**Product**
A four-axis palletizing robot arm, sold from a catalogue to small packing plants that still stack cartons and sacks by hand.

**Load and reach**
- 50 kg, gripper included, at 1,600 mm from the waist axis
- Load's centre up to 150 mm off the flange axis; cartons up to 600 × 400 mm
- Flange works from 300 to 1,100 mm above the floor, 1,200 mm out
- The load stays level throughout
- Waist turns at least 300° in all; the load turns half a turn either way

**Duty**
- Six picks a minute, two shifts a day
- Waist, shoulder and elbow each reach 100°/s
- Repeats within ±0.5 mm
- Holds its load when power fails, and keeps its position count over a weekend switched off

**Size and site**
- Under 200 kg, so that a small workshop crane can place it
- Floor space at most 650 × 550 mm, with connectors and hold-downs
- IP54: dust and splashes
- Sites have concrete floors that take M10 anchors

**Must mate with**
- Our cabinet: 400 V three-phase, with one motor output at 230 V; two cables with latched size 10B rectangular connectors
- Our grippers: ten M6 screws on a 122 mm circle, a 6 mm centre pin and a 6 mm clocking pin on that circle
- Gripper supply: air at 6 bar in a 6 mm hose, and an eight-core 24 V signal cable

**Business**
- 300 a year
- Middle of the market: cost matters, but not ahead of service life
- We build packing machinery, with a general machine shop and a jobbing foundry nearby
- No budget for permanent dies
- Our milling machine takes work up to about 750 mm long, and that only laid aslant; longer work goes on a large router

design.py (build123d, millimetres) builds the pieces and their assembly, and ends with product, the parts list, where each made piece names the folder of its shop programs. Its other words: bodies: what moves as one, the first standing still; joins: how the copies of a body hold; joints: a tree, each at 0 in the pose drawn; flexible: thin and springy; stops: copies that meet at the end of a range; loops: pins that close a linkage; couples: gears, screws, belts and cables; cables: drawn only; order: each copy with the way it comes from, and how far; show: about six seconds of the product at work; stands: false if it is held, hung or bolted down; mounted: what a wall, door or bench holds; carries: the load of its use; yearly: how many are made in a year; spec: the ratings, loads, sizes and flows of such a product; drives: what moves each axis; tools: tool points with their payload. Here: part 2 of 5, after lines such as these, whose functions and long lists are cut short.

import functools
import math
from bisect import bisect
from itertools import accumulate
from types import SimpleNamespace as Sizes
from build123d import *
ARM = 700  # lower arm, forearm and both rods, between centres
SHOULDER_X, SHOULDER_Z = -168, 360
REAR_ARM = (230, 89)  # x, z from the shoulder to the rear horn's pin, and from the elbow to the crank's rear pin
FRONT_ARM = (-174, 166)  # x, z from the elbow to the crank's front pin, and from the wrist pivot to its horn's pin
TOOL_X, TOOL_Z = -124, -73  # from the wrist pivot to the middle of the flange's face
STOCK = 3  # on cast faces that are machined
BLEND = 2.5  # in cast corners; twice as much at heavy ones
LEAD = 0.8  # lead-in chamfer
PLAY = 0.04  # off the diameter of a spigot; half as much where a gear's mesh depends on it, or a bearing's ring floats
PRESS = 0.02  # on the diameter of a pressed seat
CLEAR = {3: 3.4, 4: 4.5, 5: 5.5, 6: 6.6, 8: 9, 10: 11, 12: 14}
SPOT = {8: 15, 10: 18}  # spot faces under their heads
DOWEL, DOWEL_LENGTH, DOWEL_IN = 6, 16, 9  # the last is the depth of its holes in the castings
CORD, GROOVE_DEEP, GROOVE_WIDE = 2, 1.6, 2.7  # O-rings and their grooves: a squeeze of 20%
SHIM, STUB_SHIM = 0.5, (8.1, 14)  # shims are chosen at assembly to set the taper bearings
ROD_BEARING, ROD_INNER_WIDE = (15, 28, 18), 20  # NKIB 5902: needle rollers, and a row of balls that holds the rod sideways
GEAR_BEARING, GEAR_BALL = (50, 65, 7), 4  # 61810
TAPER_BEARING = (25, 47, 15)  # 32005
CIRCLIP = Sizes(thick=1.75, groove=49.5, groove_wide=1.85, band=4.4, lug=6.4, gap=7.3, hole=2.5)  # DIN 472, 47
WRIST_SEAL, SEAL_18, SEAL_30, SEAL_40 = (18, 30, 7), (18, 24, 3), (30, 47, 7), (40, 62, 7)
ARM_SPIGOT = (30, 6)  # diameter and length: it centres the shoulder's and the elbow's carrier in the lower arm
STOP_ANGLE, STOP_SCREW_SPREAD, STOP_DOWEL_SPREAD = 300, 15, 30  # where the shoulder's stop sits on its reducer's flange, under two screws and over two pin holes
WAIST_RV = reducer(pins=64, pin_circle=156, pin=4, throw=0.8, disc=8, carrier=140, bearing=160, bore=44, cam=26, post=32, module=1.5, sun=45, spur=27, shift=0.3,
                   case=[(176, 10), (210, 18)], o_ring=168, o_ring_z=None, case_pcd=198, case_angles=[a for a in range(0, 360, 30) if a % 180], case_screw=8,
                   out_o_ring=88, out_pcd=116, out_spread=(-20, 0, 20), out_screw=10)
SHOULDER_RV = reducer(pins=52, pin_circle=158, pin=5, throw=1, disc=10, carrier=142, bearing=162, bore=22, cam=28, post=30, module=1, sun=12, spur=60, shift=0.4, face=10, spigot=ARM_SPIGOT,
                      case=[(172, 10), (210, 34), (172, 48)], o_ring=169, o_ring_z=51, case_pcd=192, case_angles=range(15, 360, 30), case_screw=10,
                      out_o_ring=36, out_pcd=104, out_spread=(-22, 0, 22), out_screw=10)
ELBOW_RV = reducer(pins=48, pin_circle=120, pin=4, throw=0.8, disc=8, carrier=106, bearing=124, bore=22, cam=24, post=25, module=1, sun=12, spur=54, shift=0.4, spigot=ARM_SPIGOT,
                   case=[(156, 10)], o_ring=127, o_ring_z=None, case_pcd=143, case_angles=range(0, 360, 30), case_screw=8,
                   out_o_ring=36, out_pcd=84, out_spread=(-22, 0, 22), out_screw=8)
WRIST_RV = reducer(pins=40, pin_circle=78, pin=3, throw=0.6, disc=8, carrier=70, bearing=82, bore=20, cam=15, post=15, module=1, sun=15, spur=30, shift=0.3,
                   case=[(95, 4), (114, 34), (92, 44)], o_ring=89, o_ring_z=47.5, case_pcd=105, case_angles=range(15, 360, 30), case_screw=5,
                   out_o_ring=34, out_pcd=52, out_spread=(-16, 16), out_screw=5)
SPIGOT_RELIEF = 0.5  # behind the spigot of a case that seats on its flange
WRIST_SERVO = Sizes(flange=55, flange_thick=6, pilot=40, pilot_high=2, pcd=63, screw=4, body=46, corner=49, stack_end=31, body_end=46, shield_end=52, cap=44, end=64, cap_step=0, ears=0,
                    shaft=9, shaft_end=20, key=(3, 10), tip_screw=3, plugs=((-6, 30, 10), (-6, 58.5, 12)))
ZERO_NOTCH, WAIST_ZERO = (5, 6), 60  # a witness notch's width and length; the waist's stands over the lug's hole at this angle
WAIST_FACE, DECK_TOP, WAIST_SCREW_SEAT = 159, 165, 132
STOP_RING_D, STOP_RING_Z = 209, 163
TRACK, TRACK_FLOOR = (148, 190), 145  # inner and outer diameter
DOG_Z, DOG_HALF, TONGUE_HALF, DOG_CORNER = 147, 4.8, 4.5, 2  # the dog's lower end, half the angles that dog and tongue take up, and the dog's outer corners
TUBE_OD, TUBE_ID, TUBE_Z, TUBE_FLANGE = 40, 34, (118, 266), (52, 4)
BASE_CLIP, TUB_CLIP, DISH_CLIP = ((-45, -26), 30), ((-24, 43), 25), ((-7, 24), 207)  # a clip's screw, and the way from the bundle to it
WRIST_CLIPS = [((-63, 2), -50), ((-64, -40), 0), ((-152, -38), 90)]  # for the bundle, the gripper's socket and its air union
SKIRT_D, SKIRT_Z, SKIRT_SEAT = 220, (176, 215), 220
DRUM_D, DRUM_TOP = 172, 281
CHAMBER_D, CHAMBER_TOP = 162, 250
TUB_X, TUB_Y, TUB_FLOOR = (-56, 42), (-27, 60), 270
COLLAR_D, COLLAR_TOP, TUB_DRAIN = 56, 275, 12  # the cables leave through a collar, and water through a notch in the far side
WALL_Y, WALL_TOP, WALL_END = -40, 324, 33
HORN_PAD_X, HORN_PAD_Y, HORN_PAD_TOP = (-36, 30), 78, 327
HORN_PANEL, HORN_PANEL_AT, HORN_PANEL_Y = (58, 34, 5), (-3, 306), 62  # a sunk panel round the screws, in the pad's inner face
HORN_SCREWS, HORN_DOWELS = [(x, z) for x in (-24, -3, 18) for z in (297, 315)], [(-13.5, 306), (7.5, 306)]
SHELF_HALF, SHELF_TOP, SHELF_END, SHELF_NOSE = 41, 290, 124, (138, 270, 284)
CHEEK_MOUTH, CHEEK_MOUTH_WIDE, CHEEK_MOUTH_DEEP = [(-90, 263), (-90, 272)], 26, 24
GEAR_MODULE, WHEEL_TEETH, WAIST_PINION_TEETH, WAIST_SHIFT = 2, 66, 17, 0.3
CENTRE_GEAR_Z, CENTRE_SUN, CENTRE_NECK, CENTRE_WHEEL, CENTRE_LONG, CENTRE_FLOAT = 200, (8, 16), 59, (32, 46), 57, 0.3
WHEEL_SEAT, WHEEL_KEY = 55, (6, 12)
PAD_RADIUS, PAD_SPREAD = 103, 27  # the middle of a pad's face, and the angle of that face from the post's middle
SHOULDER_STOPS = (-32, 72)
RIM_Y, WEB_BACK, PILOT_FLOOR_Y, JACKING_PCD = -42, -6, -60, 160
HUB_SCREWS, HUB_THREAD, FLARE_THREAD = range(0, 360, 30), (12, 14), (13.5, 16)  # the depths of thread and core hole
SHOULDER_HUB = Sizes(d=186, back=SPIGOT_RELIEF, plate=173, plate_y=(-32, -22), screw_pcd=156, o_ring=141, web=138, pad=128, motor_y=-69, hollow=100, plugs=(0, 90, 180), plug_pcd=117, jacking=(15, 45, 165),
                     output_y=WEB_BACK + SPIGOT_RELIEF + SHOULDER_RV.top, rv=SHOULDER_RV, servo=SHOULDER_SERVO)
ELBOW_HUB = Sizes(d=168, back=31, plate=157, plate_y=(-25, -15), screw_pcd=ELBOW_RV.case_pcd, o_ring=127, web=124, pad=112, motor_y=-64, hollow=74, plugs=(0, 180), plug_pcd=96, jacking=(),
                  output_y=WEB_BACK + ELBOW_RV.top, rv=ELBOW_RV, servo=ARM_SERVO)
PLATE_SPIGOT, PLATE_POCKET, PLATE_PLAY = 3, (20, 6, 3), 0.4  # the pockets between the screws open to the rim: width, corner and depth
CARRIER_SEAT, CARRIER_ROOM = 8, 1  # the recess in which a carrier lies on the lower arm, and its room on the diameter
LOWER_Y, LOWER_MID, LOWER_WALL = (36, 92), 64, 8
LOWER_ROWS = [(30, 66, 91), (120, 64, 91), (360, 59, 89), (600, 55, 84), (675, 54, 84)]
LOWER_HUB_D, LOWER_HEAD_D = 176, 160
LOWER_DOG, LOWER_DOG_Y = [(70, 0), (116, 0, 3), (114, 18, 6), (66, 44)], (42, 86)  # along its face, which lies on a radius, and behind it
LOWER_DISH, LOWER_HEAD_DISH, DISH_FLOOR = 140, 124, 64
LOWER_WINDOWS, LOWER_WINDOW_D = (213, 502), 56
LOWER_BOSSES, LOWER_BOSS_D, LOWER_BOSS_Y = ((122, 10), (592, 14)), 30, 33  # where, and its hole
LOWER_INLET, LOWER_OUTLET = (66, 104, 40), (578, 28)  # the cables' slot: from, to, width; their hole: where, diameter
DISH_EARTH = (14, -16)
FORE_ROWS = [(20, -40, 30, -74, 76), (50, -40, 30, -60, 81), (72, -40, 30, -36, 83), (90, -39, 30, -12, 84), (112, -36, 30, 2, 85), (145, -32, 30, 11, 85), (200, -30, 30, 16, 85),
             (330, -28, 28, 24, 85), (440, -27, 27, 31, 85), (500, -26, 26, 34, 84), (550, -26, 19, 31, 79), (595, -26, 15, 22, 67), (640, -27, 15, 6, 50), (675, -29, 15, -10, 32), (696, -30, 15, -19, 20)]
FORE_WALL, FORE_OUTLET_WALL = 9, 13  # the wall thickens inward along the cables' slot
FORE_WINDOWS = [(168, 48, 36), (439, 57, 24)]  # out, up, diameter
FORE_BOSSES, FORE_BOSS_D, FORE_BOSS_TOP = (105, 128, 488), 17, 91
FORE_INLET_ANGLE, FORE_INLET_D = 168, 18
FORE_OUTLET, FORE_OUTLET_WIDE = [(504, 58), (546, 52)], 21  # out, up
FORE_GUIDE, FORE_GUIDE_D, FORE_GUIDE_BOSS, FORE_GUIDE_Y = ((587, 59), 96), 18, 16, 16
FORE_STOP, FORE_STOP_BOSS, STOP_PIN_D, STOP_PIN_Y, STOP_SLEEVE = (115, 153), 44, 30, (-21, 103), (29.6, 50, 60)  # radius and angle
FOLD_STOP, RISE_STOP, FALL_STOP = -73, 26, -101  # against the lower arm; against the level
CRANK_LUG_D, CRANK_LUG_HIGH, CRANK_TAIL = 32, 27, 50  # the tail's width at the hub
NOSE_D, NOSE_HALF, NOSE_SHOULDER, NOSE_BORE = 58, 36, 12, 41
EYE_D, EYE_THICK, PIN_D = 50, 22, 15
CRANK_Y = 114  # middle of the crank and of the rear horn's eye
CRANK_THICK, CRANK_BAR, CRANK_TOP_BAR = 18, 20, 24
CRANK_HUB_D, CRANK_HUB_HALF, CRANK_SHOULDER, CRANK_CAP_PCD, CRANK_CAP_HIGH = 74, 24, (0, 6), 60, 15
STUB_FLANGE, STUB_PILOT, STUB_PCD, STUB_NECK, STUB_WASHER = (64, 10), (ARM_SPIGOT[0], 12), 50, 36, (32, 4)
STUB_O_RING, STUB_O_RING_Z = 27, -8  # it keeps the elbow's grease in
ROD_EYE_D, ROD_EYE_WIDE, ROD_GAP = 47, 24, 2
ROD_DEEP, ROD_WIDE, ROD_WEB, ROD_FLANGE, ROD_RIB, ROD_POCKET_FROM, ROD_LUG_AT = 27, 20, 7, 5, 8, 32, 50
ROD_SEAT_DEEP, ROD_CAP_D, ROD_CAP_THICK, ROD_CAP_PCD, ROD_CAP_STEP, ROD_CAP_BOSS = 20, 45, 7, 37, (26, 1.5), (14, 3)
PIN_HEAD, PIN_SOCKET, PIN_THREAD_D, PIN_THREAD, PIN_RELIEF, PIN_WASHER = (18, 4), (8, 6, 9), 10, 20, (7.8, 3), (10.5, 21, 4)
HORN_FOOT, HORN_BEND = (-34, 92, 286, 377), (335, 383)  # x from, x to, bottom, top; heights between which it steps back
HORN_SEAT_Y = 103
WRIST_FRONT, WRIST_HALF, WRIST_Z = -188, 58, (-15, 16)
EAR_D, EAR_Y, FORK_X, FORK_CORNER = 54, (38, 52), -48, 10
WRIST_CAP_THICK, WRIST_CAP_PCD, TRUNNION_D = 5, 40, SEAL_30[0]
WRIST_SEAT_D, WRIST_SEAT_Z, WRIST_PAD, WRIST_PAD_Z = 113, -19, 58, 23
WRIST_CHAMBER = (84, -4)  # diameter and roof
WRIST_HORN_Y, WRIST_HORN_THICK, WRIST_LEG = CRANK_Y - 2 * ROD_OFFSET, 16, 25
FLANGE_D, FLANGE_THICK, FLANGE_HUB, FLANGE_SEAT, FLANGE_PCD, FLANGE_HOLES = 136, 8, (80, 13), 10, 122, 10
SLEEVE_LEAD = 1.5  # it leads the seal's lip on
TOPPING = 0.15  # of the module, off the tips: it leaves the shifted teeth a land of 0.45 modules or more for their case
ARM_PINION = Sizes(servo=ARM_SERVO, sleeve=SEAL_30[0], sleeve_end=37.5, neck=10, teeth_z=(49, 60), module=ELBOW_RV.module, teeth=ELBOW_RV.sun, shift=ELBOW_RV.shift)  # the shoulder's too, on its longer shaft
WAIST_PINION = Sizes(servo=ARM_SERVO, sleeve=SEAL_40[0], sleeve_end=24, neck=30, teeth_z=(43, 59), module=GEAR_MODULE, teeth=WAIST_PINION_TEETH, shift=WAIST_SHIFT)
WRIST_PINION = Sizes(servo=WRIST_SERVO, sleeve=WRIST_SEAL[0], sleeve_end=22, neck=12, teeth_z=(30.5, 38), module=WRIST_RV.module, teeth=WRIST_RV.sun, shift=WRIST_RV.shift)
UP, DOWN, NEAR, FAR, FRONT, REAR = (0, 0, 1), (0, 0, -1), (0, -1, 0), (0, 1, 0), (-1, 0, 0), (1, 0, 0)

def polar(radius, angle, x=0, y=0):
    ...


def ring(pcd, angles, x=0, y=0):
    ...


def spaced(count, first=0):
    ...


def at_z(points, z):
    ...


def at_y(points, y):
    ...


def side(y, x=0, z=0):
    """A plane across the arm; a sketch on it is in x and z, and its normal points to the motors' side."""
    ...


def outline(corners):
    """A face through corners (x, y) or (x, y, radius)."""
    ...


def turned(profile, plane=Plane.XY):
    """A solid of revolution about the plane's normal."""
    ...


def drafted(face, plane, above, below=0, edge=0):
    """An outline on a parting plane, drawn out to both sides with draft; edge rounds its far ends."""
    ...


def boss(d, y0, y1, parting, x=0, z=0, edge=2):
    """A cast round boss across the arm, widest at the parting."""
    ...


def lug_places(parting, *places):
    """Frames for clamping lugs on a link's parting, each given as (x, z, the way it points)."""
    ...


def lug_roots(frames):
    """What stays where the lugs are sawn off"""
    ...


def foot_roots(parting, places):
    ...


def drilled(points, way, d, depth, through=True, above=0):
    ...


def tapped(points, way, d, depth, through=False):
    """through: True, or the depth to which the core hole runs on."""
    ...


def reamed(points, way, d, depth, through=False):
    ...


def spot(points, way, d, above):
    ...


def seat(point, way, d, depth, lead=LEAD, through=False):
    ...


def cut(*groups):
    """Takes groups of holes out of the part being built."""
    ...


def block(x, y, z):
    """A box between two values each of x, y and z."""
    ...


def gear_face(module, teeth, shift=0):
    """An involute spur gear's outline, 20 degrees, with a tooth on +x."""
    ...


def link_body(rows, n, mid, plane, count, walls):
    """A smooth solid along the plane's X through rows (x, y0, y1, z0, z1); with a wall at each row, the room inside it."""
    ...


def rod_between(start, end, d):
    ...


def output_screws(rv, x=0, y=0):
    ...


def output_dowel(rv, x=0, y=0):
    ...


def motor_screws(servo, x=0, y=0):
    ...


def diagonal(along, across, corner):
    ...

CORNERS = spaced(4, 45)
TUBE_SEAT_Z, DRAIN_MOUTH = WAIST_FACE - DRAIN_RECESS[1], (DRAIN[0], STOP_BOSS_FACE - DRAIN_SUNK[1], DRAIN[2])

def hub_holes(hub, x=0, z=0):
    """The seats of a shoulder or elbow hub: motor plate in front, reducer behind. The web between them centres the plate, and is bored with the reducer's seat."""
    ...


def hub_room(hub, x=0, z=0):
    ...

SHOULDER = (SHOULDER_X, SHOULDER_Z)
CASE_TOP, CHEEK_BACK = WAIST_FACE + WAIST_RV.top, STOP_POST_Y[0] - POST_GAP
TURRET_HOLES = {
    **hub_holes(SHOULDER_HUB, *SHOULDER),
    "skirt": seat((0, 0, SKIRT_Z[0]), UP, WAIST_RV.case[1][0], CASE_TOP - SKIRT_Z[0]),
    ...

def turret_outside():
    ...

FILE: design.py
@functools.cache
def turret_rooms():
    """The gear chamber, the tub and the hub's bore."""
    skirt = WAIST_RV.case[1][0] - 2 * STOCK
    chamber = turned([(0, SKIRT_Z[0] - 2 * STOCK - 1), (skirt, SKIRT_Z[0] - 2 * STOCK - 1), (skirt, CASE_TOP - STOCK, 2), (CHAMBER_D, CASE_TOP - STOCK), (CHAMBER_D, CHAMBER_TOP, 4), (0, CHAMBER_TOP)])
    with BuildPart() as tub:
        add(block(TUB_X, TUB_Y, (TUB_FLOOR, SHOULDER_Z)))
        fillet(tub.edges().filter_by(Axis.X).group_by(Axis.Z)[0], 4)
        with BuildSketch(side(TUB_Y[1], *HORN_PANEL_AT)):
            RectangleRounded(*HORN_PANEL)
        extrude(amount=TUB_Y[1] - HORN_PANEL_Y, taper=30)
        add(block((TUB_X[0], TUB_X[0] + TUB_DRAIN), (0, DRUM_D / 2), (TUB_FLOOR, DRUM_TOP + 9)) & turret_outside())
        add(turned([(0, TUB_FLOOR), (COLLAR_D, TUB_FLOOR), (COLLAR_D - 2, COLLAR_TOP + STOCK), (0, COLLAR_TOP + STOCK)]), mode=Mode.SUBTRACT)
    with BuildPart() as hub:
        add(hub_room(SHOULDER_HUB, *SHOULDER))
    return chamber, tub.part, hub.part


@functools.cache
def make_turret():
    with BuildPart() as turret:
        add(turret_outside())
        add(list(turret_rooms()), mode=Mode.SUBTRACT)
        split(bisect_by=Plane.XY.offset(SKIRT_Z[0]))
        cut(spot([(SHOULDER_X, RIM_Y, SHOULDER_Z)], FAR, SHOULDER_HUB.d + 6, 2 * STOCK))
        cut(spot([(0, 0, COLLAR_TOP)], DOWN, TUBE_OD + 4, STOCK + 1))
        add(block((-60, 60), (HORN_PAD_Y, HORN_PAD_Y + 3 * STOCK), (DRUM_TOP + 2, 340)), mode=Mode.SUBTRACT)
        add(block((TUB_X[1] - 2, 160), (-60, 60), (SHELF_TOP, SHELF_TOP + 2 * STOCK)), mode=Mode.SUBTRACT)
        with BuildSketch(side(WALL_Y + CHEEK_MOUTH_DEEP)):
            SlotCenterPoint((Vector(CHEEK_MOUTH[0]) + Vector(CHEEK_MOUTH[1])) / 2, CHEEK_MOUTH[0], CHEEK_MOUTH_WIDE)
        extrude(amount=CHEEK_MOUTH_DEEP + STOCK, mode=Mode.SUBTRACT)
        cut(*TURRET_HOLES.values())
    return turret.part


HORN_PIN = (SHOULDER_X + REAR_ARM[0], SHOULDER_Z + REAR_ARM[1])
HORN_PARTING = CRANK_Y - EYE_THICK / 2 + 3
REAR_HORN_HOLES = {
    "pin": reamed(at_y([HORN_PIN], CRANK_Y - EYE_THICK / 2), FAR, PIN_D, EYE_THICK, through=True),
    "screw head": spot(at_y(HORN_SCREWS, HORN_SEAT_Y), NEAR, SPOT[8], 12),
    "screw": drilled(at_y(HORN_SCREWS, HORN_PAD_Y), FAR, CLEAR[8], HORN_SEAT_Y - HORN_PAD_Y),
    "dowel": reamed(at_y(HORN_DOWELS, HORN_PAD_Y), FAR, DOWEL, DOWEL_IN),
}


@functools.cache
def rear_horn_outside():
    x0, x1, z0, z1 = HORN_FOOT
    x, z = HORN_PIN
    near, far = CRANK_Y - EYE_THICK / 2, CRANK_Y + EYE_THICK / 2
    shape = [(x0, z0, 5), (x1 - 30, z0, 20), (x1 + 2, z0 + 40, 20), (x + 21, z), (x - 21, z), (x - 23, z1 + 2, 12), (-8, z1 - 4, 22), (-17, 331, 10), (x0, 326, 5)]
    with BuildPart() as horn:
        add(drafted(outline(shape), side(HORN_PARTING), HORN_PARTING - HORN_PAD_Y + STOCK, far - HORN_PARTING))
        with BuildSketch(Plane.YZ):  # the step back from the pad to the crank's plane
            add(outline([(HORN_PAD_Y - STOCK, 270), (HORN_PARTING + 3, 270), (HORN_PARTING + 3, HORN_BEND[0] - 5, 20), (far - 2, HORN_BEND[1], 20), (far - 2, 490), (near + 1, 490), (near + 1, HORN_BEND[1], 8), (HORN_PAD_Y - STOCK, HORN_BEND[0] - 5)]))
        extrude(amount=120, both=True, mode=Mode.INTERSECT)
        add(boss(EYE_D, near - 2, far + 2, HORN_PARTING, x, z, edge=0))
        fillet(horn.edges(Select.NEW), BLEND)
    return horn.part


@functools.cache
def make_rear_horn():
    with BuildPart() as horn:
        add(rear_horn_outside())
        split(bisect_by=side(HORN_PAD_Y), keep=Keep.BOTTOM)
        split(bisect_by=side(CRANK_Y + EYE_THICK / 2))
        cut(spot(at_y([HORN_PIN], CRANK_Y - EYE_THICK / 2), FAR, EYE_D + 2, STOCK), *REAR_HORN_HOLES.values())
    return horn.part


LOWER_FRAME = Plane((0, 0, 0), x_dir=UP, z_dir=FAR)
LOWER_FEET = [(0, z, d, way * angle) for z, d, way in ((0, LOWER_HUB_D, -1), (ARM, LOWER_HEAD_D, 1)) for angle in (45, 135)]
SHOULDER_PILOT_DEEP = ARM_SPIGOT[1] + 1
LOWER_ARM_HOLES = {
    "shoulder face": spot([(0, SHOULDER_HUB.output_y - CARRIER_SEAT, 0)], FAR, LOWER_HUB_D + 2, 3 * STOCK),
    "elbow face": spot([(0, ELBOW_HUB.output_y - CARRIER_SEAT, ARM)], FAR, LOWER_HEAD_D + 2, 2 * STOCK),
    "shoulder seat": seat((0, SHOULDER_HUB.output_y - CARRIER_SEAT, 0), FAR, SHOULDER_RV.carrier + CARRIER_ROOM, CARRIER_SEAT),
    "elbow seat": seat((0, ELBOW_HUB.output_y - CARRIER_SEAT, ARM), FAR, ELBOW_RV.carrier + CARRIER_ROOM, CARRIER_SEAT),
    "shoulder pilot": seat((0, SHOULDER_HUB.output_y, 0), FAR, ARM_SPIGOT[0], SHOULDER_PILOT_DEEP, lead=0.5),
    "elbow pilot": seat((0, ELBOW_HUB.output_y, ARM), FAR, ARM_SPIGOT[0], DISH_FLOOR - ELBOW_HUB.output_y, lead=0.5, through=True),  # one bore for the carrier and the stub shaft
    "shoulder screw": drilled(at_y(output_screws(SHOULDER_RV), SHOULDER_HUB.output_y), FAR, CLEAR[SHOULDER_RV.out_screw], DISH_FLOOR - SHOULDER_HUB.output_y),
    "elbow screw": drilled(at_y(output_screws(ELBOW_RV, 0, ARM), ELBOW_HUB.output_y), FAR, CLEAR[ELBOW_RV.out_screw], DISH_FLOOR - ELBOW_HUB.output_y),
    "shoulder dowel": reamed(at_y(output_dowel(SHOULDER_RV), SHOULDER_HUB.output_y), FAR, DOWEL, DOWEL_IN),
    "elbow dowel": reamed(at_y(output_dowel(ELBOW_RV, 0, ARM), ELBOW_HUB.output_y), FAR, DOWEL, DOWEL_IN),
    **{f"zeroing hole {d}": reamed([(0, LOWER_BOSS_Y, z)], FAR, d, 14, through=True) for z, d in LOWER_BOSSES},
    "shoulder dish": spot([(0, DISH_FLOOR, 0)], NEAR, LOWER_DISH - 16, 2 * STOCK),
    "elbow dish": spot([(0, DISH_FLOOR, ARM)], NEAR, LOWER_HEAD_DISH - 16, 2 * STOCK),
    "stub lead-in": seat((0, DISH_FLOOR, ARM), NEAR, STUB_PILOT[0], 2 * LEAD),
    "stub screw": tapped(at_y(ring(STUB_PCD, spaced(6), 0, ARM), DISH_FLOOR), NEAR, 6, 12),
    "grease plug": tapped([(0, DISH_FLOOR, 0)], NEAR, 6, DISH_FLOOR - SHOULDER_HUB.output_y - SHOULDER_PILOT_DEEP, through=True),
    "clip screw": tapped(at_y(DISH_CLIP[:1], DISH_FLOOR), NEAR, 6, 10),
    "earth screw": tapped(at_y([DISH_EARTH], DISH_FLOOR), NEAR, 6, 10),
}


def lower_arm_body(wall=0):
    return link_body([(z, -half, half, LOWER_Y[0] + 1, far) for z, half, far in LOWER_ROWS], 5, LOWER_MID, LOWER_FRAME, 8, [wall] * len(LOWER_ROWS))


@functools.cache
def lower_arm_outside():
    with BuildPart() as arm:
        add(lower_arm_body())
        for z, d, dish, hub in ((0, LOWER_HUB_D, LOWER_DISH, SHOULDER_HUB), (ARM, LOWER_HEAD_D, LOWER_HEAD_DISH, ELBOW_HUB)):
            add(boss(d, LOWER_Y[0] - STOCK, LOWER_Y[1], LOWER_MID, 0, z, edge=4))
            if hub is SHOULDER_HUB:
                for hand, stop in zip((1, -1), SHOULDER_STOPS):
                    dog = outline([(*diagonal(along, hand * behind, STOP_ANGLE + hand * PAD_SPREAD - stop), *radius) for along, behind, *radius in LOWER_DOG])
                    add(drafted(dog, side(LOWER_MID), LOWER_MID - LOWER_DOG_Y[0], LOWER_DOG_Y[1] - LOWER_MID, edge=2))
            add(boss(dish, DISH_FLOOR + STOCK, LOWER_Y[1] + 1, LOWER_Y[1] + 1, 0, z, edge=6), mode=Mode.SUBTRACT)
            add(boss(hub.rv.carrier - 2 * STOCK, LOWER_Y[0] - STOCK - 1, hub.output_y - STOCK, 0, 0, z, edge=3), mode=Mode.SUBTRACT)
        for z, _ in LOWER_BOSSES:
            add(boss(LOWER_BOSS_D, LOWER_BOSS_Y, LOWER_Y[0] + 6, LOWER_MID, 0, z, edge=2))
            fillet(arm.edges(Select.NEW), 2)
    return arm.part


def lower_arm_openings(prints):
    """The windows and the cables' ways; they stand out of the arm by prints."""
    windows = [boss(LOWER_WINDOW_D + 1, LOWER_Y[0] - prints, LOWER_Y[1] + prints, LOWER_MID, 0, z, edge=0) for z in LOWER_WINDOWS]
    with BuildSketch(mode=Mode.PRIVATE) as inlet:
        SlotCenterPoint((0, sum(LOWER_INLET[:2]) / 2), (0, LOWER_INLET[0]), LOWER_INLET[2])
    outlet = rod_between((30, LOWER_MID, LOWER_OUTLET[0]), (58 + prints, LOWER_MID, LOWER_OUTLET[0]), LOWER_OUTLET[1])
    return [*windows, drafted(inlet.sketch.face(), side(DISH_FLOOR + STOCK + 1), 0, LOWER_Y[1] + prints - DISH_FLOOR - STOCK - 1), outlet]


@functools.cache
def lower_arm_room(prints=1):
    with BuildPart() as room:
        add(lower_arm_body(LOWER_WALL))
        for z, d in ((0, LOWER_HUB_D), (ARM, LOWER_HEAD_D)):
            add(rod_between((0, 0, z), (0, 2 * LOWER_MID, z), d - 8), mode=Mode.SUBTRACT)
        add(lower_arm_openings(prints))
    return room.part


@functools.cache
def make_lower_arm():
    with BuildPart() as arm:
        add([lower_arm_outside(), *foot_roots(LOWER_MID, LOWER_FEET)])
        add(lower_arm_room(), mode=Mode.SUBTRACT)
        cut(*LOWER_ARM_HOLES.values())
    return arm.part


FORE_FRAME = Plane((0, 0, 0), x_dir=FRONT, z_dir=FAR)
CUP_SEAT, FORE_STOP_AT, FORE_GUIDE_AT = TAPER_BEARING[1] - PRESS, polar(*FORE_STOP), (-FORE_GUIDE[0][0], FORE_GUIDE[0][1])
NOSE_GROOVES = [(hand * NOSE_SHOULDER, hand * (NOSE_SHOULDER - CIRCLIP.groove_wide)) for hand in (-1, 1)]
FORE_FEET = [(x, 0, d, hand * angle) for x, d, angle in ((0, ELBOW_HUB.d + 2, 45), (-ARM, NOSE_D + 1.5, 115)) for hand in (-1, 1)]
FOREARM_HOLES = {
    **hub_holes(ELBOW_HUB),
    "bearings": seat((-ARM, NOSE_HALF, 0), NEAR, CUP_SEAT - PRESS, 2 * NOSE_HALF, through=True),  # one bore for both cups, which lie against circlips; aluminium takes twice the press
    "near lead-in": seat((-ARM, -NOSE_HALF, 0), FAR, CUP_SEAT - PRESS, 2 * LEAD),
    "stop pin": seat(*at_y([FORE_STOP_AT], ELBOW_HUB.back), NEAR, STOP_PIN_D, ELBOW_HUB.back - STOP_PIN_Y[0]),
    "guide screw": tapped(at_y([FORE_GUIDE_AT], FORE_GUIDE_Y), NEAR, 6, 12),
    "zero notch": seat((0, ELBOW_HUB.back, -ELBOW_HUB.d / 2 - 0.5), NEAR, *ZERO_NOTCH, lead=0),  # it stands over the lower arm's zeroing hole
}


def forearm_body(wall=0, outlet_wall=0):
    (first, _), (last, _) = FORE_OUTLET
    walls = [outlet_wall if first - FORE_OUTLET_WIDE / 2 < x < last + FORE_OUTLET_WIDE / 2 else wall for x, *_ in FORE_ROWS]
    return link_body([(x, z0, z1, y0, y1) for x, y0, y1, z0, z1 in FORE_ROWS], 4, 0, FORE_FRAME, 36, walls)


@functools.cache
def forearm_outside():
    with BuildPart() as arm:
        add(forearm_body())
        add(boss(ELBOW_HUB.d + 2, RIM_Y - STOCK, ELBOW_HUB.back + STOCK, 0, edge=0))
        add(boss(NOSE_D + 1.5, -NOSE_HALF - STOCK, NOSE_HALF + STOCK, 0, -ARM, 0, edge=0))
        add(boss(FORE_STOP_BOSS, 0, ELBOW_HUB.back + STOCK, 0, *FORE_STOP_AT, edge=0))
        add(boss(FORE_GUIDE_BOSS, 0, FORE_GUIDE_Y, 0, *FORE_GUIDE_AT, edge=1))
        add(rod_between(fore_inlet(76), fore_inlet(104), FORE_INLET_D + 7))  # the wall swells over the cables' inlet
        for x in FORE_BOSSES:
            add(turned([(0, 80), (FORE_BOSS_D + 3, 80), (FORE_BOSS_D, FORE_BOSS_TOP - 0.5, 1.5), (0, FORE_BOSS_TOP)], Plane((-x, 0, 0))))
    return arm.part


def fore_inlet(radius):
    """A point on the way from the hub's recess into the hollow."""
    x, z = polar(radius, FORE_INLET_ANGLE)
    return x, -32 + (radius - ELBOW_HUB.plate / 2) * 0.46, z

def forearm_openings(prints):
    """The windows and the cables' outlet; they stand out of the arm by prints."""
    first, last = [Vector(-out, up) for out, up in FORE_OUTLET]
    with BuildSketch(mode=Mode.PRIVATE) as outlet:
        SlotCenterPoint((first + last) / 2, last, FORE_OUTLET_WIDE + 1)
    return [*[boss(d + 1, -NOSE_HALF - prints, NOSE_HALF + prints, 0, -x, z, edge=0) for x, z, d in FORE_WINDOWS], drafted(outlet.sketch.face(), side(0), 0, NOSE_HALF + prints)]


@functools.cache
def forearm_room(prints=1):
    with BuildPart() as room:
        add(forearm_body(FORE_WALL, FORE_OUTLET_WALL))
        add(rod_between((0, -60, 0), (0, 60, 0), ELBOW_HUB.d + 6), mode=Mode.SUBTRACT)
        add(rod_between((-ARM, -60, 0), (-ARM, 60, 0), NOSE_D + 6), mode=Mode.SUBTRACT)
        add(rod_between(*[at_y([FORE_STOP_AT], y)[0] for y in (-60, 60)], FORE_STOP_BOSS), mode=Mode.SUBTRACT)
        add(rod_between(*[at_y([FORE_GUIDE_AT], y)[0] for y in (-60, 60)], FORE_GUIDE_BOSS - 1), mode=Mode.SUBTRACT)
        add(forearm_openings(prints))
        add(rod_between(fore_inlet(68), fore_inlet(124), FORE_INLET_D))
        add(hub_room(ELBOW_HUB))
    return room.part


@functools.cache
def make_forearm():
    with BuildPart() as arm:
        add([forearm_outside(), *foot_roots(0, FORE_FEET)])
        add(forearm_room(), mode=Mode.SUBTRACT)
        split(bisect_by=side(RIM_Y), keep=Keep.BOTTOM)
        add(block((-130, 100), (ELBOW_HUB.back, ELBOW_HUB.back + 2 * STOCK), (-100, 100)), mode=Mode.SUBTRACT)
        cut(spot([(-ARM, -NOSE_HALF, 0)], FAR, NOSE_D + 4, 2 * STOCK), spot([(-ARM, NOSE_HALF, 0)], NEAR, NOSE_D + 4, 2 * STOCK))
        cut(*FOREARM_HOLES.values())
        add([rod_between((-ARM, y0, 0), (-ARM, y1, 0), CIRCLIP.groove) for y0, y1 in NOSE_GROOVES], mode=Mode.SUBTRACT)
    return arm.part


RISE_LUG, FALL_LUG = [diagonal(FORE_STOP[0], hand * (STOP_SLEEVE[1] + CRANK_LUG_D) / 2, FORE_STOP[1] - stop) for hand, stop in ((-1, RISE_STOP), (1, FALL_STOP))]
CRANK_HOLES = {
    "pin": reamed(at_y([FRONT_ARM, REAR_ARM], -EYE_THICK / 2), FAR, PIN_D, EYE_THICK, through=True),
    "near bearing": seat((0, -CRANK_HUB_HALF, 0), FAR, CUP_SEAT, CRANK_HUB_HALF + CRANK_SHOULDER[0]),
    "far bearing": seat((0, CRANK_HUB_HALF, 0), NEAR, CUP_SEAT, CRANK_HUB_HALF - CRANK_SHOULDER[1]),
    "bore": seat((0, CRANK_SHOULDER[0], 0), FAR, NOSE_BORE, CRANK_SHOULDER[1] - CRANK_SHOULDER[0], lead=0, through=True),
    "cap screw": tapped(at_y(ring(CRANK_CAP_PCD, spaced(6)), CRANK_HUB_HALF), NEAR, 5, 11),
}


def beside(start, end, share, width):
    """A place on the right-hand edge of a bar, and the way out from it."""
    angle = math.degrees(math.atan2(end[1] - start[1], end[0] - start[0])) - 90
    return (*polar(width / 2, angle, *[a + share * (b - a) for a, b in zip(start, end)]), angle)


CRANK_LUGS = lug_places(0, beside((0, 0), REAR_ARM, 0.7, CRANK_BAR), beside(FRONT_ARM, (0, 0), 0.3, CRANK_BAR), *[beside(REAR_ARM, FRONT_ARM, share, CRANK_TOP_BAR) for share in (0.2, 0.8)])


def inset(corners, widths, radius):
    """The corners of a polygon whose sides are moved inward by widths (outward if negative); corners run anticlockwise."""
    lines = []
    for a, b, width in zip(corners, corners[1:] + corners[:1], widths):
        way = (Vector(b) - Vector(a)).normalized()
        lines.append((Vector(a) + Vector(-way.Y, way.X) * width, way))
    meets = [p + u * ((q - p).cross(v).Z / u.cross(v).Z) for (p, u), (q, v) in zip(lines[-1:] + lines, lines)]
    return [(p.X, p.Y, radius) for p in meets]


@functools.cache
def crank_outside():
    hub, half = (0, 0), CRANK_BAR / 2
    strut = tuple(a + 0.33 * (b - a) for a, b in zip(FRONT_ARM, REAR_ARM))  # it carries the upper lug
    down, end, tip = math.degrees(math.atan2(FALL_LUG[1], FALL_LUG[0])), math.hypot(*FALL_LUG) + CRANK_LUG_D / 2 + 3, CRANK_LUG_D / 2 + 2
    tail = [diagonal(10, -CRANK_TAIL / 2, down), (*diagonal(end, -tip, down), tip - 1), (*diagonal(end, tip, down), tip - 1), diagonal(10, CRANK_TAIL / 2, down)]
    with BuildPart() as crank:
        with BuildSketch(mode=Mode.PRIVATE) as frame:
            add(outline(inset([hub, REAR_ARM, FRONT_ARM], (-half, -CRANK_TOP_BAR / 2, -half), half)))
            add(outline(inset([hub, REAR_ARM, strut], (half, CRANK_TOP_BAR / 2, half), 6)), mode=Mode.SUBTRACT)
            add(outline(inset([hub, strut, FRONT_ARM], (half, CRANK_TOP_BAR / 2, half), 6)), mode=Mode.SUBTRACT)
        add(drafted(frame.sketch.face(), side(0), CRANK_THICK / 2, CRANK_THICK / 2, edge=3))
        add(boss(CRANK_HUB_D, -CRANK_HUB_HALF - STOCK, CRANK_HUB_HALF + STOCK, 0, edge=0))
        fillet(crank.edges(Select.NEW), 2 * BLEND)
        add(drafted(outline(tail), side(0), CRANK_THICK / 2, CRANK_THICK / 2, edge=2))
        fillet(crank.edges(Select.NEW), BLEND)
        for x, z in (FRONT_ARM, REAR_ARM):
            add(boss(EYE_D - 4, -EYE_THICK / 2 - 2, EYE_THICK / 2 + 2, 0, x, z, edge=0))
            fillet(crank.edges(Select.NEW), BLEND)
        add([boss(CRANK_LUG_D, -CRANK_LUG_HIGH, 0, 0, *lug) for lug in (RISE_LUG, FALL_LUG)])
    return crank.part


@functools.cache
def make_crank():
    with BuildPart() as crank:
        add([crank_outside(), *lug_roots(CRANK_LUGS)])
        for hand, way in ((-1, FAR), (1, NEAR)):
            cut(spot(at_y([FRONT_ARM, REAR_ARM], hand * EYE_THICK / 2), way, EYE_D, STOCK), spot([(0, hand * CRANK_HUB_HALF, 0)], way, CRANK_HUB_D + 2, 2 * STOCK))
        cut(*CRANK_HOLES.values())
    return crank.part


def rod_holes(hands):
    """A rod's eyes lie at x = 0 and x = ARM; hands: the side (in y) on which each has its cap."""
    groups = {}
    for name, x, hand in zip(("first", "second"), (0, ARM), hands):
        face, way = hand * ROD_EYE_WIDE / 2, (0, -hand, 0)
        groups[f"{name} bearings"] = seat((x, face, 0), way, ROD_BEARING[1] - PRESS, ROD_SEAT_DEEP, lead=0.5)
        groups[f"{name} seal"] = seat((x, -face, 0), (0, hand, 0), SEAL_18[1], ROD_EYE_WIDE - ROD_SEAT_DEEP, lead=0.5, through=True)
        groups[f"{name} cap screw"] = tapped(at_y(ring(ROD_CAP_PCD, spaced(6), x), face), way, 4, 11)
    return groups


REAR_ROD_HOLES, UPPER_ROD_HOLES = rod_holes((1, 1)), rod_holes((1, -1))
ROD_LUGS = lug_places(0, *[(x, hand * ROD_DEEP / 2, hand * 90) for x in (ROD_LUG_AT, ARM - ROD_LUG_AT) for hand in (-1, 1)])


@functools.cache
def rod_outside():
    half, pocket = ROD_DEEP / 2, ROD_DEEP / 2 - ROD_FLANGE
    flare = [(8, ROD_EYE_D / 2 - 4), (34, half, 30), (ARM - 34, half, 30), (ARM - 8, ROD_EYE_D / 2 - 4)]
    with BuildPart() as rod:
        add(drafted(outline([*[(x, -z, *r) for x, z, *r in flare], *flare[::-1]]), side(0), ROD_WIDE / 2, ROD_WIDE / 2, edge=1.5))
        for x0, x1 in ((ROD_POCKET_FROM, (ARM - ROD_RIB) / 2), ((ARM + ROD_RIB) / 2, ARM - ROD_POCKET_FROM)):
            recess, deep = outline([(x0, -pocket, 6), (x1, -pocket, 6), (x1, pocket, 6), (x0, pocket, 6)]), (ROD_WIDE - ROD_WEB) / 2
            add([drafted(recess, side(-ROD_WIDE / 2), 0, deep, edge=3), drafted(recess, side(ROD_WIDE / 2), deep, edge=3)], mode=Mode.SUBTRACT)
        for x in (0, ARM):
            add(boss(ROD_EYE_D, -ROD_EYE_WIDE / 2 - 2, ROD_EYE_WIDE / 2 + 2, 0, x, edge=0))
            fillet(rod.edges(Select.NEW), BLEND)
    return rod.part


def tie_rod(groups):
    with BuildPart() as rod:
        add([rod_outside(), *lug_roots(ROD_LUGS)])
        split(bisect_by=side(ROD_EYE_WIDE / 2))
        split(bisect_by=side(-ROD_EYE_WIDE / 2), keep=Keep.BOTTOM)
        cut(*groups.values())
    return rod.part


@functools.cache
def make_rear_rod():
    return tie_rod(REAR_ROD_HOLES)


@functools.cache
def make_upper_rod():
    return tie_rod(UPPER_ROD_HOLES)


WRIST_PARTING = WRIST_HORN_Y - EYE_THICK / 2 + 3
WRIST_PILOT_FLOOR = WRIST_PAD_Z - WRIST_SERVO.pilot_high - 1
FORK_CHEEK_FROM = FORK_X + 6
WRIST_PLUGS = [(TOOL_X + a, -36) for a in (-14, 14)]
WRIST_HOLES = {
    "pin": reamed(at_y([FRONT_ARM], WRIST_HORN_Y + EYE_THICK / 2), NEAR, PIN_D, EYE_THICK, through=True),
    "trunnions": seat((0, EAR_Y[1], 0), NEAR, TRUNNION_D, 2 * EAR_Y[1], lead=0.5, through=True),
    "near lead-in": seat((0, -EAR_Y[1], 0), FAR, TRUNNION_D, 1, lead=0.5),
    "zeroing hole": reamed([(TOOL_X + FLANGE_PCD / 2, 0, WRIST_Z[0])], UP, DOWEL, 10),  # a pin goes into it through the flange's clocking hole
    "near cap screw": tapped(at_y(ring(WRIST_CAP_PCD, spaced(6, 30)), -EAR_Y[1]), FAR, 4, EAR_Y[1] - EAR_Y[0], through=True),
    "far cap screw": tapped(at_y(ring(WRIST_CAP_PCD, spaced(6, 30)), EAR_Y[1]), NEAR, 4, EAR_Y[1] - EAR_Y[0], through=True),
    "case seat": seat((TOOL_X, 0, WRIST_SEAT_Z), UP, WRIST_RV.case[2][0], WRIST_RV.top - WRIST_RV.case[2][1] + SPIGOT_RELIEF),
    "chamber": seat((TOOL_X, 0, WRIST_SEAT_Z), UP, WRIST_CHAMBER[0], WRIST_CHAMBER[1] - WRIST_SEAT_Z, lead=0),
    "seal": seat((TOOL_X, 0, WRIST_CHAMBER[1]), UP, WRIST_SEAL[1], WRIST_PILOT_FLOOR - 2 - WRIST_CHAMBER[1]),
    "shaft way": seat((TOOL_X, 0, WRIST_PILOT_FLOOR - 2), UP, WRIST_SEAL[1] - 4, 2, lead=0, through=True),
    "motor pilot": seat((TOOL_X, 0, WRIST_PAD_Z), DOWN, WRIST_SERVO.pilot, WRIST_PAD_Z - WRIST_PILOT_FLOOR, lead=0),
    "case screw": tapped(at_z(ring(WRIST_RV.case_pcd, WRIST_RV.case_angles, TOOL_X), WRIST_SEAT_Z), UP, 5, 12),
    "motor screw": tapped(at_z(motor_screws(WRIST_SERVO, TOOL_X), WRIST_PAD_Z), DOWN, WRIST_SERVO.screw, 9),
    "grease plug": tapped(at_z(WRIST_PLUGS, WRIST_Z[1]), DOWN, 6, 10, through=WRIST_Z[1] - WRIST_CHAMBER[1] + 1),
    "clip screw": tapped([(*place, WRIST_Z[1]) for place, _ in WRIST_CLIPS], DOWN, 6, 12),
}


@functools.cache
def wrist_body():
    """The seat of the drive, with the fork; it has draft up and down from the pivot's height."""
    plan = [(WRIST_FRONT, -WRIST_HALF, 34), (TOOL_X + 30, -WRIST_HALF, 100), (-EAR_D / 2, -EAR_Y[1] + 1), (-10, -EAR_Y[1] + 1), (-10, -EAR_Y[0] + 2), (FORK_X, -EAR_Y[0] + 2, 6),
            (FORK_X, EAR_Y[0] - 2, 6), (-10, EAR_Y[0] - 2), (-10, EAR_Y[1] - 1), (-EAR_D / 2 - 6, EAR_Y[1] - 1), (-EAR_D / 2 - 30, WRIST_HALF), (WRIST_FRONT, WRIST_HALF, 5)]
    with BuildPart() as body:
        add(drafted(outline(plan), Plane.XY, WRIST_Z[1], -WRIST_Z[0], edge=2.5))
        add(turned([(0, WRIST_SEAT_Z - STOCK), (WRIST_SEAT_D, WRIST_SEAT_Z - STOCK), (WRIST_SEAT_D + 1.2, 0), (0, 0)], Plane((TOOL_X, 0, 0))))
        add(drafted(outline([(*polar(WRIST_PAD / math.sqrt(2) + 0.5, a, TOOL_X), 2) for a in CORNERS]), Plane.XY, WRIST_PAD_Z + 2))
        for way in (NEAR, FAR):
            add(turned([(0, EAR_Y[0] - 2.5), (EAR_D, EAR_Y[0] - 1.5), (EAR_D, EAR_Y[1] + 1.5), (0, EAR_Y[1] + 2.5)], Plane((0, 0, 0), x_dir=REAR, z_dir=way)))
    return body.part


@functools.cache
def wrist_outside():
    x, z = FRONT_ARM
    near, far = WRIST_HORN_Y - EYE_THICK / 2, WRIST_HORN_Y + EYE_THICK / 2
    frame = [(WRIST_FRONT + 3, WRIST_Z[1] - 6), (-22, WRIST_Z[1] - 6), (-9, 22), (x + 19, z - 2), (x - 13, z - 2)]
    window = [(WRIST_FRONT + WRIST_LEG, WRIST_Z[1] + 6, 5), (-50, WRIST_Z[1] + 6, 6), (WRIST_FRONT + WRIST_LEG, z - 42, 8)]
    with BuildPart() as horn:
        with BuildSketch(mode=Mode.PRIVATE) as legs:
            add(outline(frame))
            add(outline(window), mode=Mode.SUBTRACT)
        add(drafted(legs.sketch.face(), side(WRIST_PARTING), 20, 20))
        with BuildSketch(Plane.YZ):  # the legs lean back to the rod's plane
            add(outline([(WRIST_HALF - WRIST_HORN_THICK - 1, 0), (WRIST_HALF - 3, 0), (WRIST_HALF - 3, 22, 30), (far - 2, z - 30, 30), (far - 2, z), (near + 1, z), (near + 1, z - 30, 30), (WRIST_HALF - WRIST_HORN_THICK - 1, 50, 60)]))
        extrude(amount=220, both=True, mode=Mode.INTERSECT)
        add(boss(EYE_D - 4, near - 2, far + 2, WRIST_PARTING, x, z, edge=0))
        fillet(horn.edges(Select.NEW), BLEND)
        for height, y0, y1, thick in ((WRIST_Z[1] - 6, -30, WRIST_HALF - 8, 15), (z - 20, near + 4, near + 5, 9)):  # a gusset stiffens the front leg
            with BuildSketch(Plane.XY.offset(height)):
                with Locations((WRIST_FRONT + 11, y0)):
                    Rectangle(thick, y1 - y0, align=(Align.CENTER, Align.MIN))
        loft()
        add(wrist_body())
    return horn.part


@functools.cache
def make_wrist_housing():
    with BuildPart() as wrist:
        add(wrist_outside())
        split(bisect_by=side(WRIST_HORN_Y + EYE_THICK / 2))
        add(block((TOOL_X - 70, TOOL_X + 70), (-70, 70), (WRIST_SEAT_Z - 2 * STOCK, WRIST_SEAT_Z)), mode=Mode.SUBTRACT)
        add(block((TOOL_X - 32, TOOL_X + 32), (-32, 32), (WRIST_PAD_Z, WRIST_PAD_Z + 2 * STOCK)), mode=Mode.SUBTRACT)
        with BuildSketch():  # the fork's cheeks
            RectangleRounded(2 * -FORK_CHEEK_FROM, 2 * EAR_Y[0], FORK_CORNER)
        extrude(amount=EAR_D / 2 + 1, both=True, mode=Mode.SUBTRACT)
        cut(spot(at_y([FRONT_ARM], WRIST_HORN_Y - EYE_THICK / 2), FAR, EYE_D, STOCK))
        cut(spot([(0, -EAR_Y[1], 0)], FAR, EAR_D + 2, 10), spot([(0, EAR_Y[1], 0)], NEAR, EAR_D + 2, 10))
        cut(*WRIST_HOLES.values())
    return wrist.part


# ======== Turned pieces: profiles are (diameter, z), with a chamfer where there is a third number

def lathe_piece(profile, *groups):
    with BuildPart() as piece:
        add(turned(profile))
        if groups:
            cut(*groups)
    return piece.part


def grooved(d, z):
    """An O-ring groove in an outside diameter, from z upward."""
    return [(d, z), (d - 2 * GROOVE_DEEP, z), (d - 2 * GROOVE_DEEP, z + GROOVE_WIDE), (d, z + GROOVE_WIDE)]


def face_groove(bore, z, way):
    """The groove for an O-ring in a face at z; way: 1 if the metal lies above it."""
    inner, outer = bore + CORD - GROOVE_WIDE, bore + CORD + GROOVE_WIDE
    return turned([(inner, z), (outer, z), (outer, z + way * GROOVE_DEEP), (inner, z + way * GROOVE_DEEP)])


def plate_heights(hub):
    """From a motor plate's seat: its flange, the floor of its seal, the floor of the motor's pilot, and the motor's pad."""
    seat_y = hub.plate_y[1]
    return Sizes(flange=seat_y - hub.plate_y[0], seal=seat_y - PILOT_FLOOR_Y - SEAL_30[2] - 1, pilot=seat_y - PILOT_FLOOR_Y, pad=seat_y - hub.motor_y)


def motor_plate_profile(hub):
    z, spigot, rim, lip, pilot = plate_heights(hub), hub.web - PLAY / 2, hub.plate - PLATE_PLAY, SEAL_30[0] + 4, hub.servo.pilot
    return [(hub.hollow, -PLATE_SPIGOT), (spigot, -PLATE_SPIGOT, 0.5), (spigot, 0), (rim, 0, LEAD), (rim, z.flange), (hub.pad, z.flange), (hub.pad, z.pad, LEAD), (pilot, z.pad, 0.5), (pilot, z.pilot),
            (SEAL_30[1], z.pilot, LEAD), (SEAL_30[1], z.seal), (lip, z.seal), (lip, z.seal - 4), (hub.hollow, z.seal - 4)]


def motor_plate_holes(hub):
    z = plate_heights(hub)
    pocket = z.flange - PLATE_POCKET[2]
    return {
        "hub screw": drilled(at_z(ring(hub.screw_pcd, HUB_SCREWS), z.flange), DOWN, CLEAR[8], z.flange),
        "motor screw": tapped(at_z(motor_screws(hub.servo), z.pad), DOWN, hub.servo.screw, 13),
        "grease plug": tapped(at_z(ring(hub.plug_pcd, hub.plugs), z.pad), DOWN, 6, 10, through=z.pad + PLATE_SPIGOT + 1),
        **({"jacking hole": tapped(at_z(ring(JACKING_PCD, hub.jacking), pocket), DOWN, 4, pocket, through=True)} if hub.jacking else {}),
    }


def plate_pocket_from(hub):
    return hub.pad / 2 + 1


def motor_plate(hub):
    with BuildPart() as plate:
        add(turned(motor_plate_profile(hub)))
        add(face_groove(hub.o_ring, 0, 1), mode=Mode.SUBTRACT)
        with BuildSketch(Plane.XY.offset(plate_heights(hub).flange)):
            with PolarLocations(plate_pocket_from(hub), len(HUB_SCREWS), 15):
                RectangleRounded(hub.plate - hub.pad, *PLATE_POCKET[:2], align=(Align.MIN, Align.CENTER))
        extrude(amount=-PLATE_POCKET[2], mode=Mode.SUBTRACT)
        cut(*motor_plate_holes(hub).values())
    return plate.part


@functools.cache
def make_shoulder_motor_plate():
    return motor_plate(SHOULDER_HUB)


@functools.cache
def make_elbow_motor_plate():
    return motor_plate(ELBOW_HUB)


TUBE_ENDS = [z - TUBE_SEAT_Z for z in TUBE_Z]
CABLE_TUBE = [(TUBE_ID, TUBE_ENDS[0], 1), (TUBE_OD + 2 * PRESS, TUBE_ENDS[0], 1), (TUBE_OD + 2 * PRESS, 0), (TUBE_FLANGE[0], 0), (TUBE_FLANGE[0], TUBE_FLANGE[1]),
              (TUBE_OD, TUBE_FLANGE[1]), (TUBE_OD, TUBE_ENDS[1], 1.5), (TUBE_ID, TUBE_ENDS[1], 1)]


@functools.cache
def make_cable_tube():
    return lathe_piece(CABLE_TUBE)


CASE_FLANGE_Z, CASE_FOOT = WAIST_FACE + WAIST_RV.case[1][1], WAIST_FACE + WAIST_RV.case[0][1]
DOG_BAND = (TRACK[0] + 2, TRACK[1] - 4)
STOP_RING = [(DOG_BAND[0], DOG_Z), (DOG_BAND[1], DOG_Z), (DOG_BAND[1], STOP_RING_Z), (STOP_RING_D, STOP_RING_Z, 0.5), (STOP_RING_D, CASE_FLANGE_Z, 0.5),
             (WAIST_RV.case[0][0] + PLAY, CASE_FLANGE_Z, LEAD), (WAIST_RV.case[0][0] + PLAY, CASE_FOOT - 1), (DOG_BAND[0], CASE_FOOT - 1)]
STOP_RING_HOLES = {"screw": tapped(at_z(ring(WAIST_RV.case_pcd, WAIST_RV.case_angles), CASE_FLANGE_Z), DOWN, WAIST_RV.case_screw, CASE_FLANGE_Z - STOP_RING_Z, through=True)}
DOG_ANGLE = 270


@functools.cache
def make_stop_ring():
    with BuildPart() as stop_ring:
        add(turned(STOP_RING))
        with BuildSketch(mode=Mode.PRIVATE) as dog:
            Polygon((0, 0), *[polar(STOP_RING_D, DOG_ANGLE + hand * DOG_HALF) for hand in (-1, 1)], align=None)
            Circle(DOG_BAND[1] / 2, mode=Mode.INTERSECT)
            fillet(dog.vertices().sort_by(Axis.Y)[:2], DOG_CORNER)
        with BuildSketch(Plane.XY.offset(DOG_Z)):  # of the band under the ring, only the dog stays
            Circle(STOP_RING_D / 2)
            add(dog.sketch, mode=Mode.SUBTRACT)
        extrude(amount=STOP_RING_Z - DOG_Z, mode=Mode.SUBTRACT)
        cut(*STOP_RING_HOLES.values())
    return stop_ring.part


STOP_PIN_LONG, STOP_PIN_LEAD = STOP_PIN_Y[1] - STOP_PIN_Y[0], 1.5
STOP_PIN = [(0, 0), (STOP_PIN_D + 2 * PRESS, 0, STOP_PIN_LEAD), (STOP_PIN_D + 2 * PRESS, STOP_PIN_LONG, STOP_PIN_LEAD), (0, STOP_PIN_LONG)]


@functools.cache
def make_stop_pin():
    return lathe_piece(STOP_PIN)


def tip_diameter(module, teeth, shift=0):
    return module * (teeth + 2 + 2 * shift)


def cut_teeth(module, teeth, shift, z):
    """Takes the gaps of a spur gear out of the blank being built."""
    gaps = Face(Wire.make_circle(tip_diameter(module, teeth, shift) / 2 + 1)) - gear_face(module, teeth, shift)
    extrude(Plane.XY.offset(z[0]) * gaps, z[1] - z[0], dir=UP, mode=Mode.SUBTRACT)


# Both bearings are pressed on the gear at the bench, and their outer rings slide: the lower drops into the reducer, and the turret over the upper
JOURNAL = GEAR_BEARING[0] + PRESS


def centre_gear_profile(grinding=0):
    """grinding: the stock, on the diameter, that the lathe leaves on the seats. The hob runs out along the neck, which lies under the teeth's roots."""
    journal, wheel_seat, collar, wide = JOURNAL + grinding, WHEEL_SEAT + PRESS + grinding, GEAR_BEARING[0] + 4, GEAR_BEARING[2]
    sun = tip_diameter(WAIST_RV.module, WAIST_RV.sun, WAIST_RV.shift)
    return [(WAIST_RV.bore, 0, 0.5), (journal, 0, 0.5), (journal, wide), (collar, wide), (collar, CENTRE_SUN[0]), (sun, CENTRE_SUN[0]), (sun, CENTRE_SUN[1]), (CENTRE_NECK, CENTRE_SUN[1]), (CENTRE_NECK, CENTRE_WHEEL[0]),
            (wheel_seat, CENTRE_WHEEL[0]), (wheel_seat, CENTRE_LONG - wide, 0.5), (journal, CENTRE_LONG - wide), (journal, CENTRE_LONG, 0.5), (WAIST_RV.bore, CENTRE_LONG, 0.5)]


WHEEL_KEY_FLOOR, WHEEL_KEY_Z = WHEEL_SEAT / 2 - WHEEL_KEY[0] / 2, sum(CENTRE_WHEEL) / 2
WHEEL_KEY_TOP = WHEEL_KEY_FLOOR + WHEEL_KEY[0] + 0.3


@functools.cache
def make_centre_gear():
    with BuildPart() as gear:
        add(turned(centre_gear_profile()))
        cut_teeth(WAIST_RV.module, WAIST_RV.sun, WAIST_RV.shift, CENTRE_SUN)
        with BuildSketch(Plane.YZ.offset(WHEEL_KEY_FLOOR)):
            with Locations((0, WHEEL_KEY_Z)):
                SlotOverall(WHEEL_KEY[1], WHEEL_KEY[0], rotation=90)
        extrude(amount=WHEEL_KEY[0], mode=Mode.SUBTRACT)
    return gear.part


def centre_wheel_profile(grinding=0):
    tip, (low, high) = tip_diameter(GEAR_MODULE, WHEEL_TEETH, -WAIST_SHIFT), CENTRE_WHEEL
    return [(WHEEL_SEAT - grinding, low, 0.5), (tip, low), (tip, high), (WHEEL_SEAT - grinding, high, 0.5)]


@functools.cache
def make_centre_wheel():
    with BuildPart() as wheel:
        add(turned(centre_wheel_profile()))
        add(block((0, WHEEL_KEY_TOP), (-WHEEL_KEY[0] / 2, WHEEL_KEY[0] / 2), CENTRE_WHEEL), mode=Mode.SUBTRACT)
        cut_teeth(GEAR_MODULE, WHEEL_TEETH, -WAIST_SHIFT, CENTRE_WHEEL)
    return wheel.part


def keyway_top(servo):
    return servo.shaft / 2 + {6: 2.8, 3: 1.4}[servo.key[0]]  # DIN 6885


def relief(servo):
    """The chip room behind a pinion's keyway: diameter, and where it begins."""
    return 2 * math.hypot(keyway_top(servo), servo.key[0] / 2) // 1 + 1, servo.shaft_end - (3 if servo.shaft > 12 else 4.5)


def pinion_profile(p, grinding=0):
    servo, tip, mouth = p.servo, tip_diameter(p.module, p.teeth, p.shift - TOPPING), p.servo.pilot_high + 0.5
    bore, sleeve, hole, (room, room_from) = servo.shaft + PRESS - grinding, p.sleeve + grinding, CLEAR[servo.tip_screw], relief(servo)
    return [(bore, mouth, 0.5), (sleeve, mouth, 0.5), (sleeve, p.sleeve_end, SLEEVE_LEAD), (p.neck, p.sleeve_end), (p.neck, p.teeth_z[0]), (tip, p.teeth_z[0]), (tip, p.teeth_z[1], 0.5),
            (hole, p.teeth_z[1]), (hole, servo.shaft_end), (room, servo.shaft_end), (room, room_from), (bore, room_from)]


def pinion(p):
    with BuildPart() as piece:
        add(turned(pinion_profile(p)))
        add(block((0, keyway_top(p.servo)), (-p.servo.key[0] / 2, p.servo.key[0] / 2), (0, p.servo.shaft_end - 1)), mode=Mode.SUBTRACT)
        cut_teeth(p.module, p.teeth, p.shift, p.teeth_z)
    return piece.part


@functools.cache
def make_arm_pinion():
    return pinion(ARM_PINION)


@functools.cache
def make_waist_pinion():
    return pinion(WAIST_PINION)


@functools.cache
def make_wrist_pinion():
    return pinion(WRIST_PINION)


# The stub shaft, from the floor of the lower arm's dish
STUB_BEARINGS = [CRANK_Y + CRANK_SHOULDER[0] - TAPER_BEARING[2] - DISH_FLOOR, CRANK_Y + CRANK_SHOULDER[1] + TAPER_BEARING[2] - DISH_FLOOR]
STUB_END, STUB_SEAL = STUB_BEARINGS[1] - SHIM, CRANK_Y - CRANK_HUB_HALF - DISH_FLOOR - 2
STUB_SHAFT = [(0, -STUB_PILOT[1]), (STUB_PILOT[0] - PLAY, -STUB_PILOT[1], LEAD), *grooved(STUB_PILOT[0] - PLAY, STUB_O_RING_Z - GROOVE_WIDE / 2), (STUB_PILOT[0] - PLAY, 0),
              (STUB_FLANGE[0], 0), (STUB_FLANGE[0], STUB_FLANGE[1], 0.5), (STUB_NECK, STUB_FLANGE[1]), (STUB_NECK, STUB_SEAL, 1),
              (SEAL_30[0], STUB_SEAL), (SEAL_30[0], STUB_BEARINGS[0], 0.5), (TAPER_BEARING[0] + PRESS / 2, STUB_BEARINGS[0]), (TAPER_BEARING[0] + PRESS / 2, STUB_END, LEAD), (0, STUB_END)]
STUB_HOLES = {"screw": drilled(at_z(ring(STUB_PCD, spaced(6)), 0), UP, CLEAR[6], STUB_FLANGE[1]), "end screw": tapped([(0, 0, STUB_END)], DOWN, 8, 15)}
STUB_END_WASHER = [(CLEAR[8], 0), (STUB_WASHER[0], 0, 0.5), (STUB_WASHER[0], STUB_WASHER[1], 0.5), (CLEAR[8], STUB_WASHER[1])]
CRANK_CAP = [(40, -2), (TAPER_BEARING[1] - PLAY, -2, 0.5), (TAPER_BEARING[1] - PLAY, 0), (CRANK_HUB_D - 2, 0), (CRANK_HUB_D - 2, 4, 0.5), (48, 4), (48, CRANK_CAP_HIGH, 2), (0, CRANK_CAP_HIGH), (0, CRANK_CAP_HIGH - 4), (40, CRANK_CAP_HIGH - 4)]
CRANK_CAP_HOLES = {"screw": drilled(at_z(ring(CRANK_CAP_PCD, spaced(6)), 4), DOWN, CLEAR[5], 4)}


@functools.cache
def make_stub_shaft():
    return lathe_piece(STUB_SHAFT, *STUB_HOLES.values())


@functools.cache
def make_stub_washer():
    return lathe_piece(STUB_END_WASHER)


@functools.cache
def make_crank_cap():
    return lathe_piece(CRANK_CAP, *CRANK_CAP_HOLES.values())


# A rod's pivot: z runs from the horn's face through the rod's eye to its cap
PIN_SPACER = ROD_GAP + ROD_EYE_WIDE - ROD_SEAT_DEEP
PIN_GRIP = PIN_SPACER + ROD_INNER_WIDE
PIN_SHOULDER = 1 - EYE_THICK
PIN_TIP, PIN_THREAD_END = PIN_SHOULDER - PIN_THREAD, PIN_SHOULDER - PIN_RELIEF[1]
PIN_TOP, PIN_CHIP_ROOM = PIN_GRIP + PIN_HEAD[1], math.ceil(PIN_SOCKET[0] / math.cos(math.pi / 6))
PIN_SOCKET_Z = [PIN_TOP - depth for depth in PIN_SOCKET[1:]]  # where its hexagon socket ends, and the broach's chip room behind it
ROD_PIN = [(0, PIN_TIP), (PIN_THREAD_D, PIN_TIP, 1.2), (PIN_THREAD_D, PIN_THREAD_END), (PIN_RELIEF[0], PIN_THREAD_END), (PIN_RELIEF[0], PIN_SHOULDER), (PIN_D - PRESS / 2, PIN_SHOULDER, LEAD),
           (PIN_D - PRESS / 2, PIN_GRIP), (PIN_HEAD[0], PIN_GRIP), (PIN_HEAD[0], PIN_TOP, 0.5), (PIN_SOCKET[0], PIN_TOP), (PIN_SOCKET[0], PIN_SOCKET_Z[0]), (PIN_CHIP_ROOM, PIN_SOCKET_Z[0]),
           (PIN_CHIP_ROOM, PIN_SOCKET_Z[1]), (0, PIN_SOCKET_Z[1])]
ROD_SPACER = [(PIN_D + PLAY, 0), (SEAL_18[0], 0), (SEAL_18[0], PIN_SPACER, 0.4), (PIN_D + PLAY, PIN_SPACER, 0.3)]
CAP_SPIGOT = ROD_SEAT_DEEP - ROD_BEARING[2] - 0.1  # short, so that the cap seats on the eye
ROD_CAP_TOP, ROD_CAP_ROOM = ROD_CAP_THICK + ROD_CAP_BOSS[1], PIN_HEAD[1] + 0.5

ROD_CAP = [(SEAL_18[1], -CAP_SPIGOT), (ROD_BEARING[1] - PLAY, -CAP_SPIGOT, 0.5), (ROD_BEARING[1] - PLAY, 0), (ROD_CAP_D, 0), (ROD_CAP_D, ROD_CAP_THICK, 0.5), (ROD_CAP_STEP[0], ROD_CAP_THICK),
           (ROD_CAP_STEP[0], ROD_CAP_THICK + ROD_CAP_STEP[1], 0.5), (ROD_CAP_BOSS[0], ROD_CAP_THICK + ROD_CAP_STEP[1]), (ROD_CAP_BOSS[0], ROD_CAP_TOP, 1), (0, ROD_CAP_TOP), (0, ROD_CAP_ROOM), (SEAL_18[1], ROD_CAP_ROOM)]
ROD_CAP_HOLES = {"screw": drilled(at_z(ring(ROD_CAP_PCD, spaced(6)), ROD_CAP_THICK), DOWN, CLEAR[4], ROD_CAP_THICK), "grease plug": tapped([(0, 0, ROD_CAP_TOP)], DOWN, 6, ROD_CAP_TOP - ROD_CAP_ROOM, through=True)}


@functools.cache
def make_rod_pin():
    with BuildPart() as pin:
        add(turned(ROD_PIN))
        with BuildSketch(Plane.XY.offset(PIN_TOP)):
            RegularPolygon(PIN_SOCKET[0] / 2, 6, major_radius=False)
        extrude(amount=-PIN_SOCKET[1], mode=Mode.SUBTRACT)
    return pin.part


@functools.cache
def make_rod_spacer():
    return lathe_piece(ROD_SPACER)
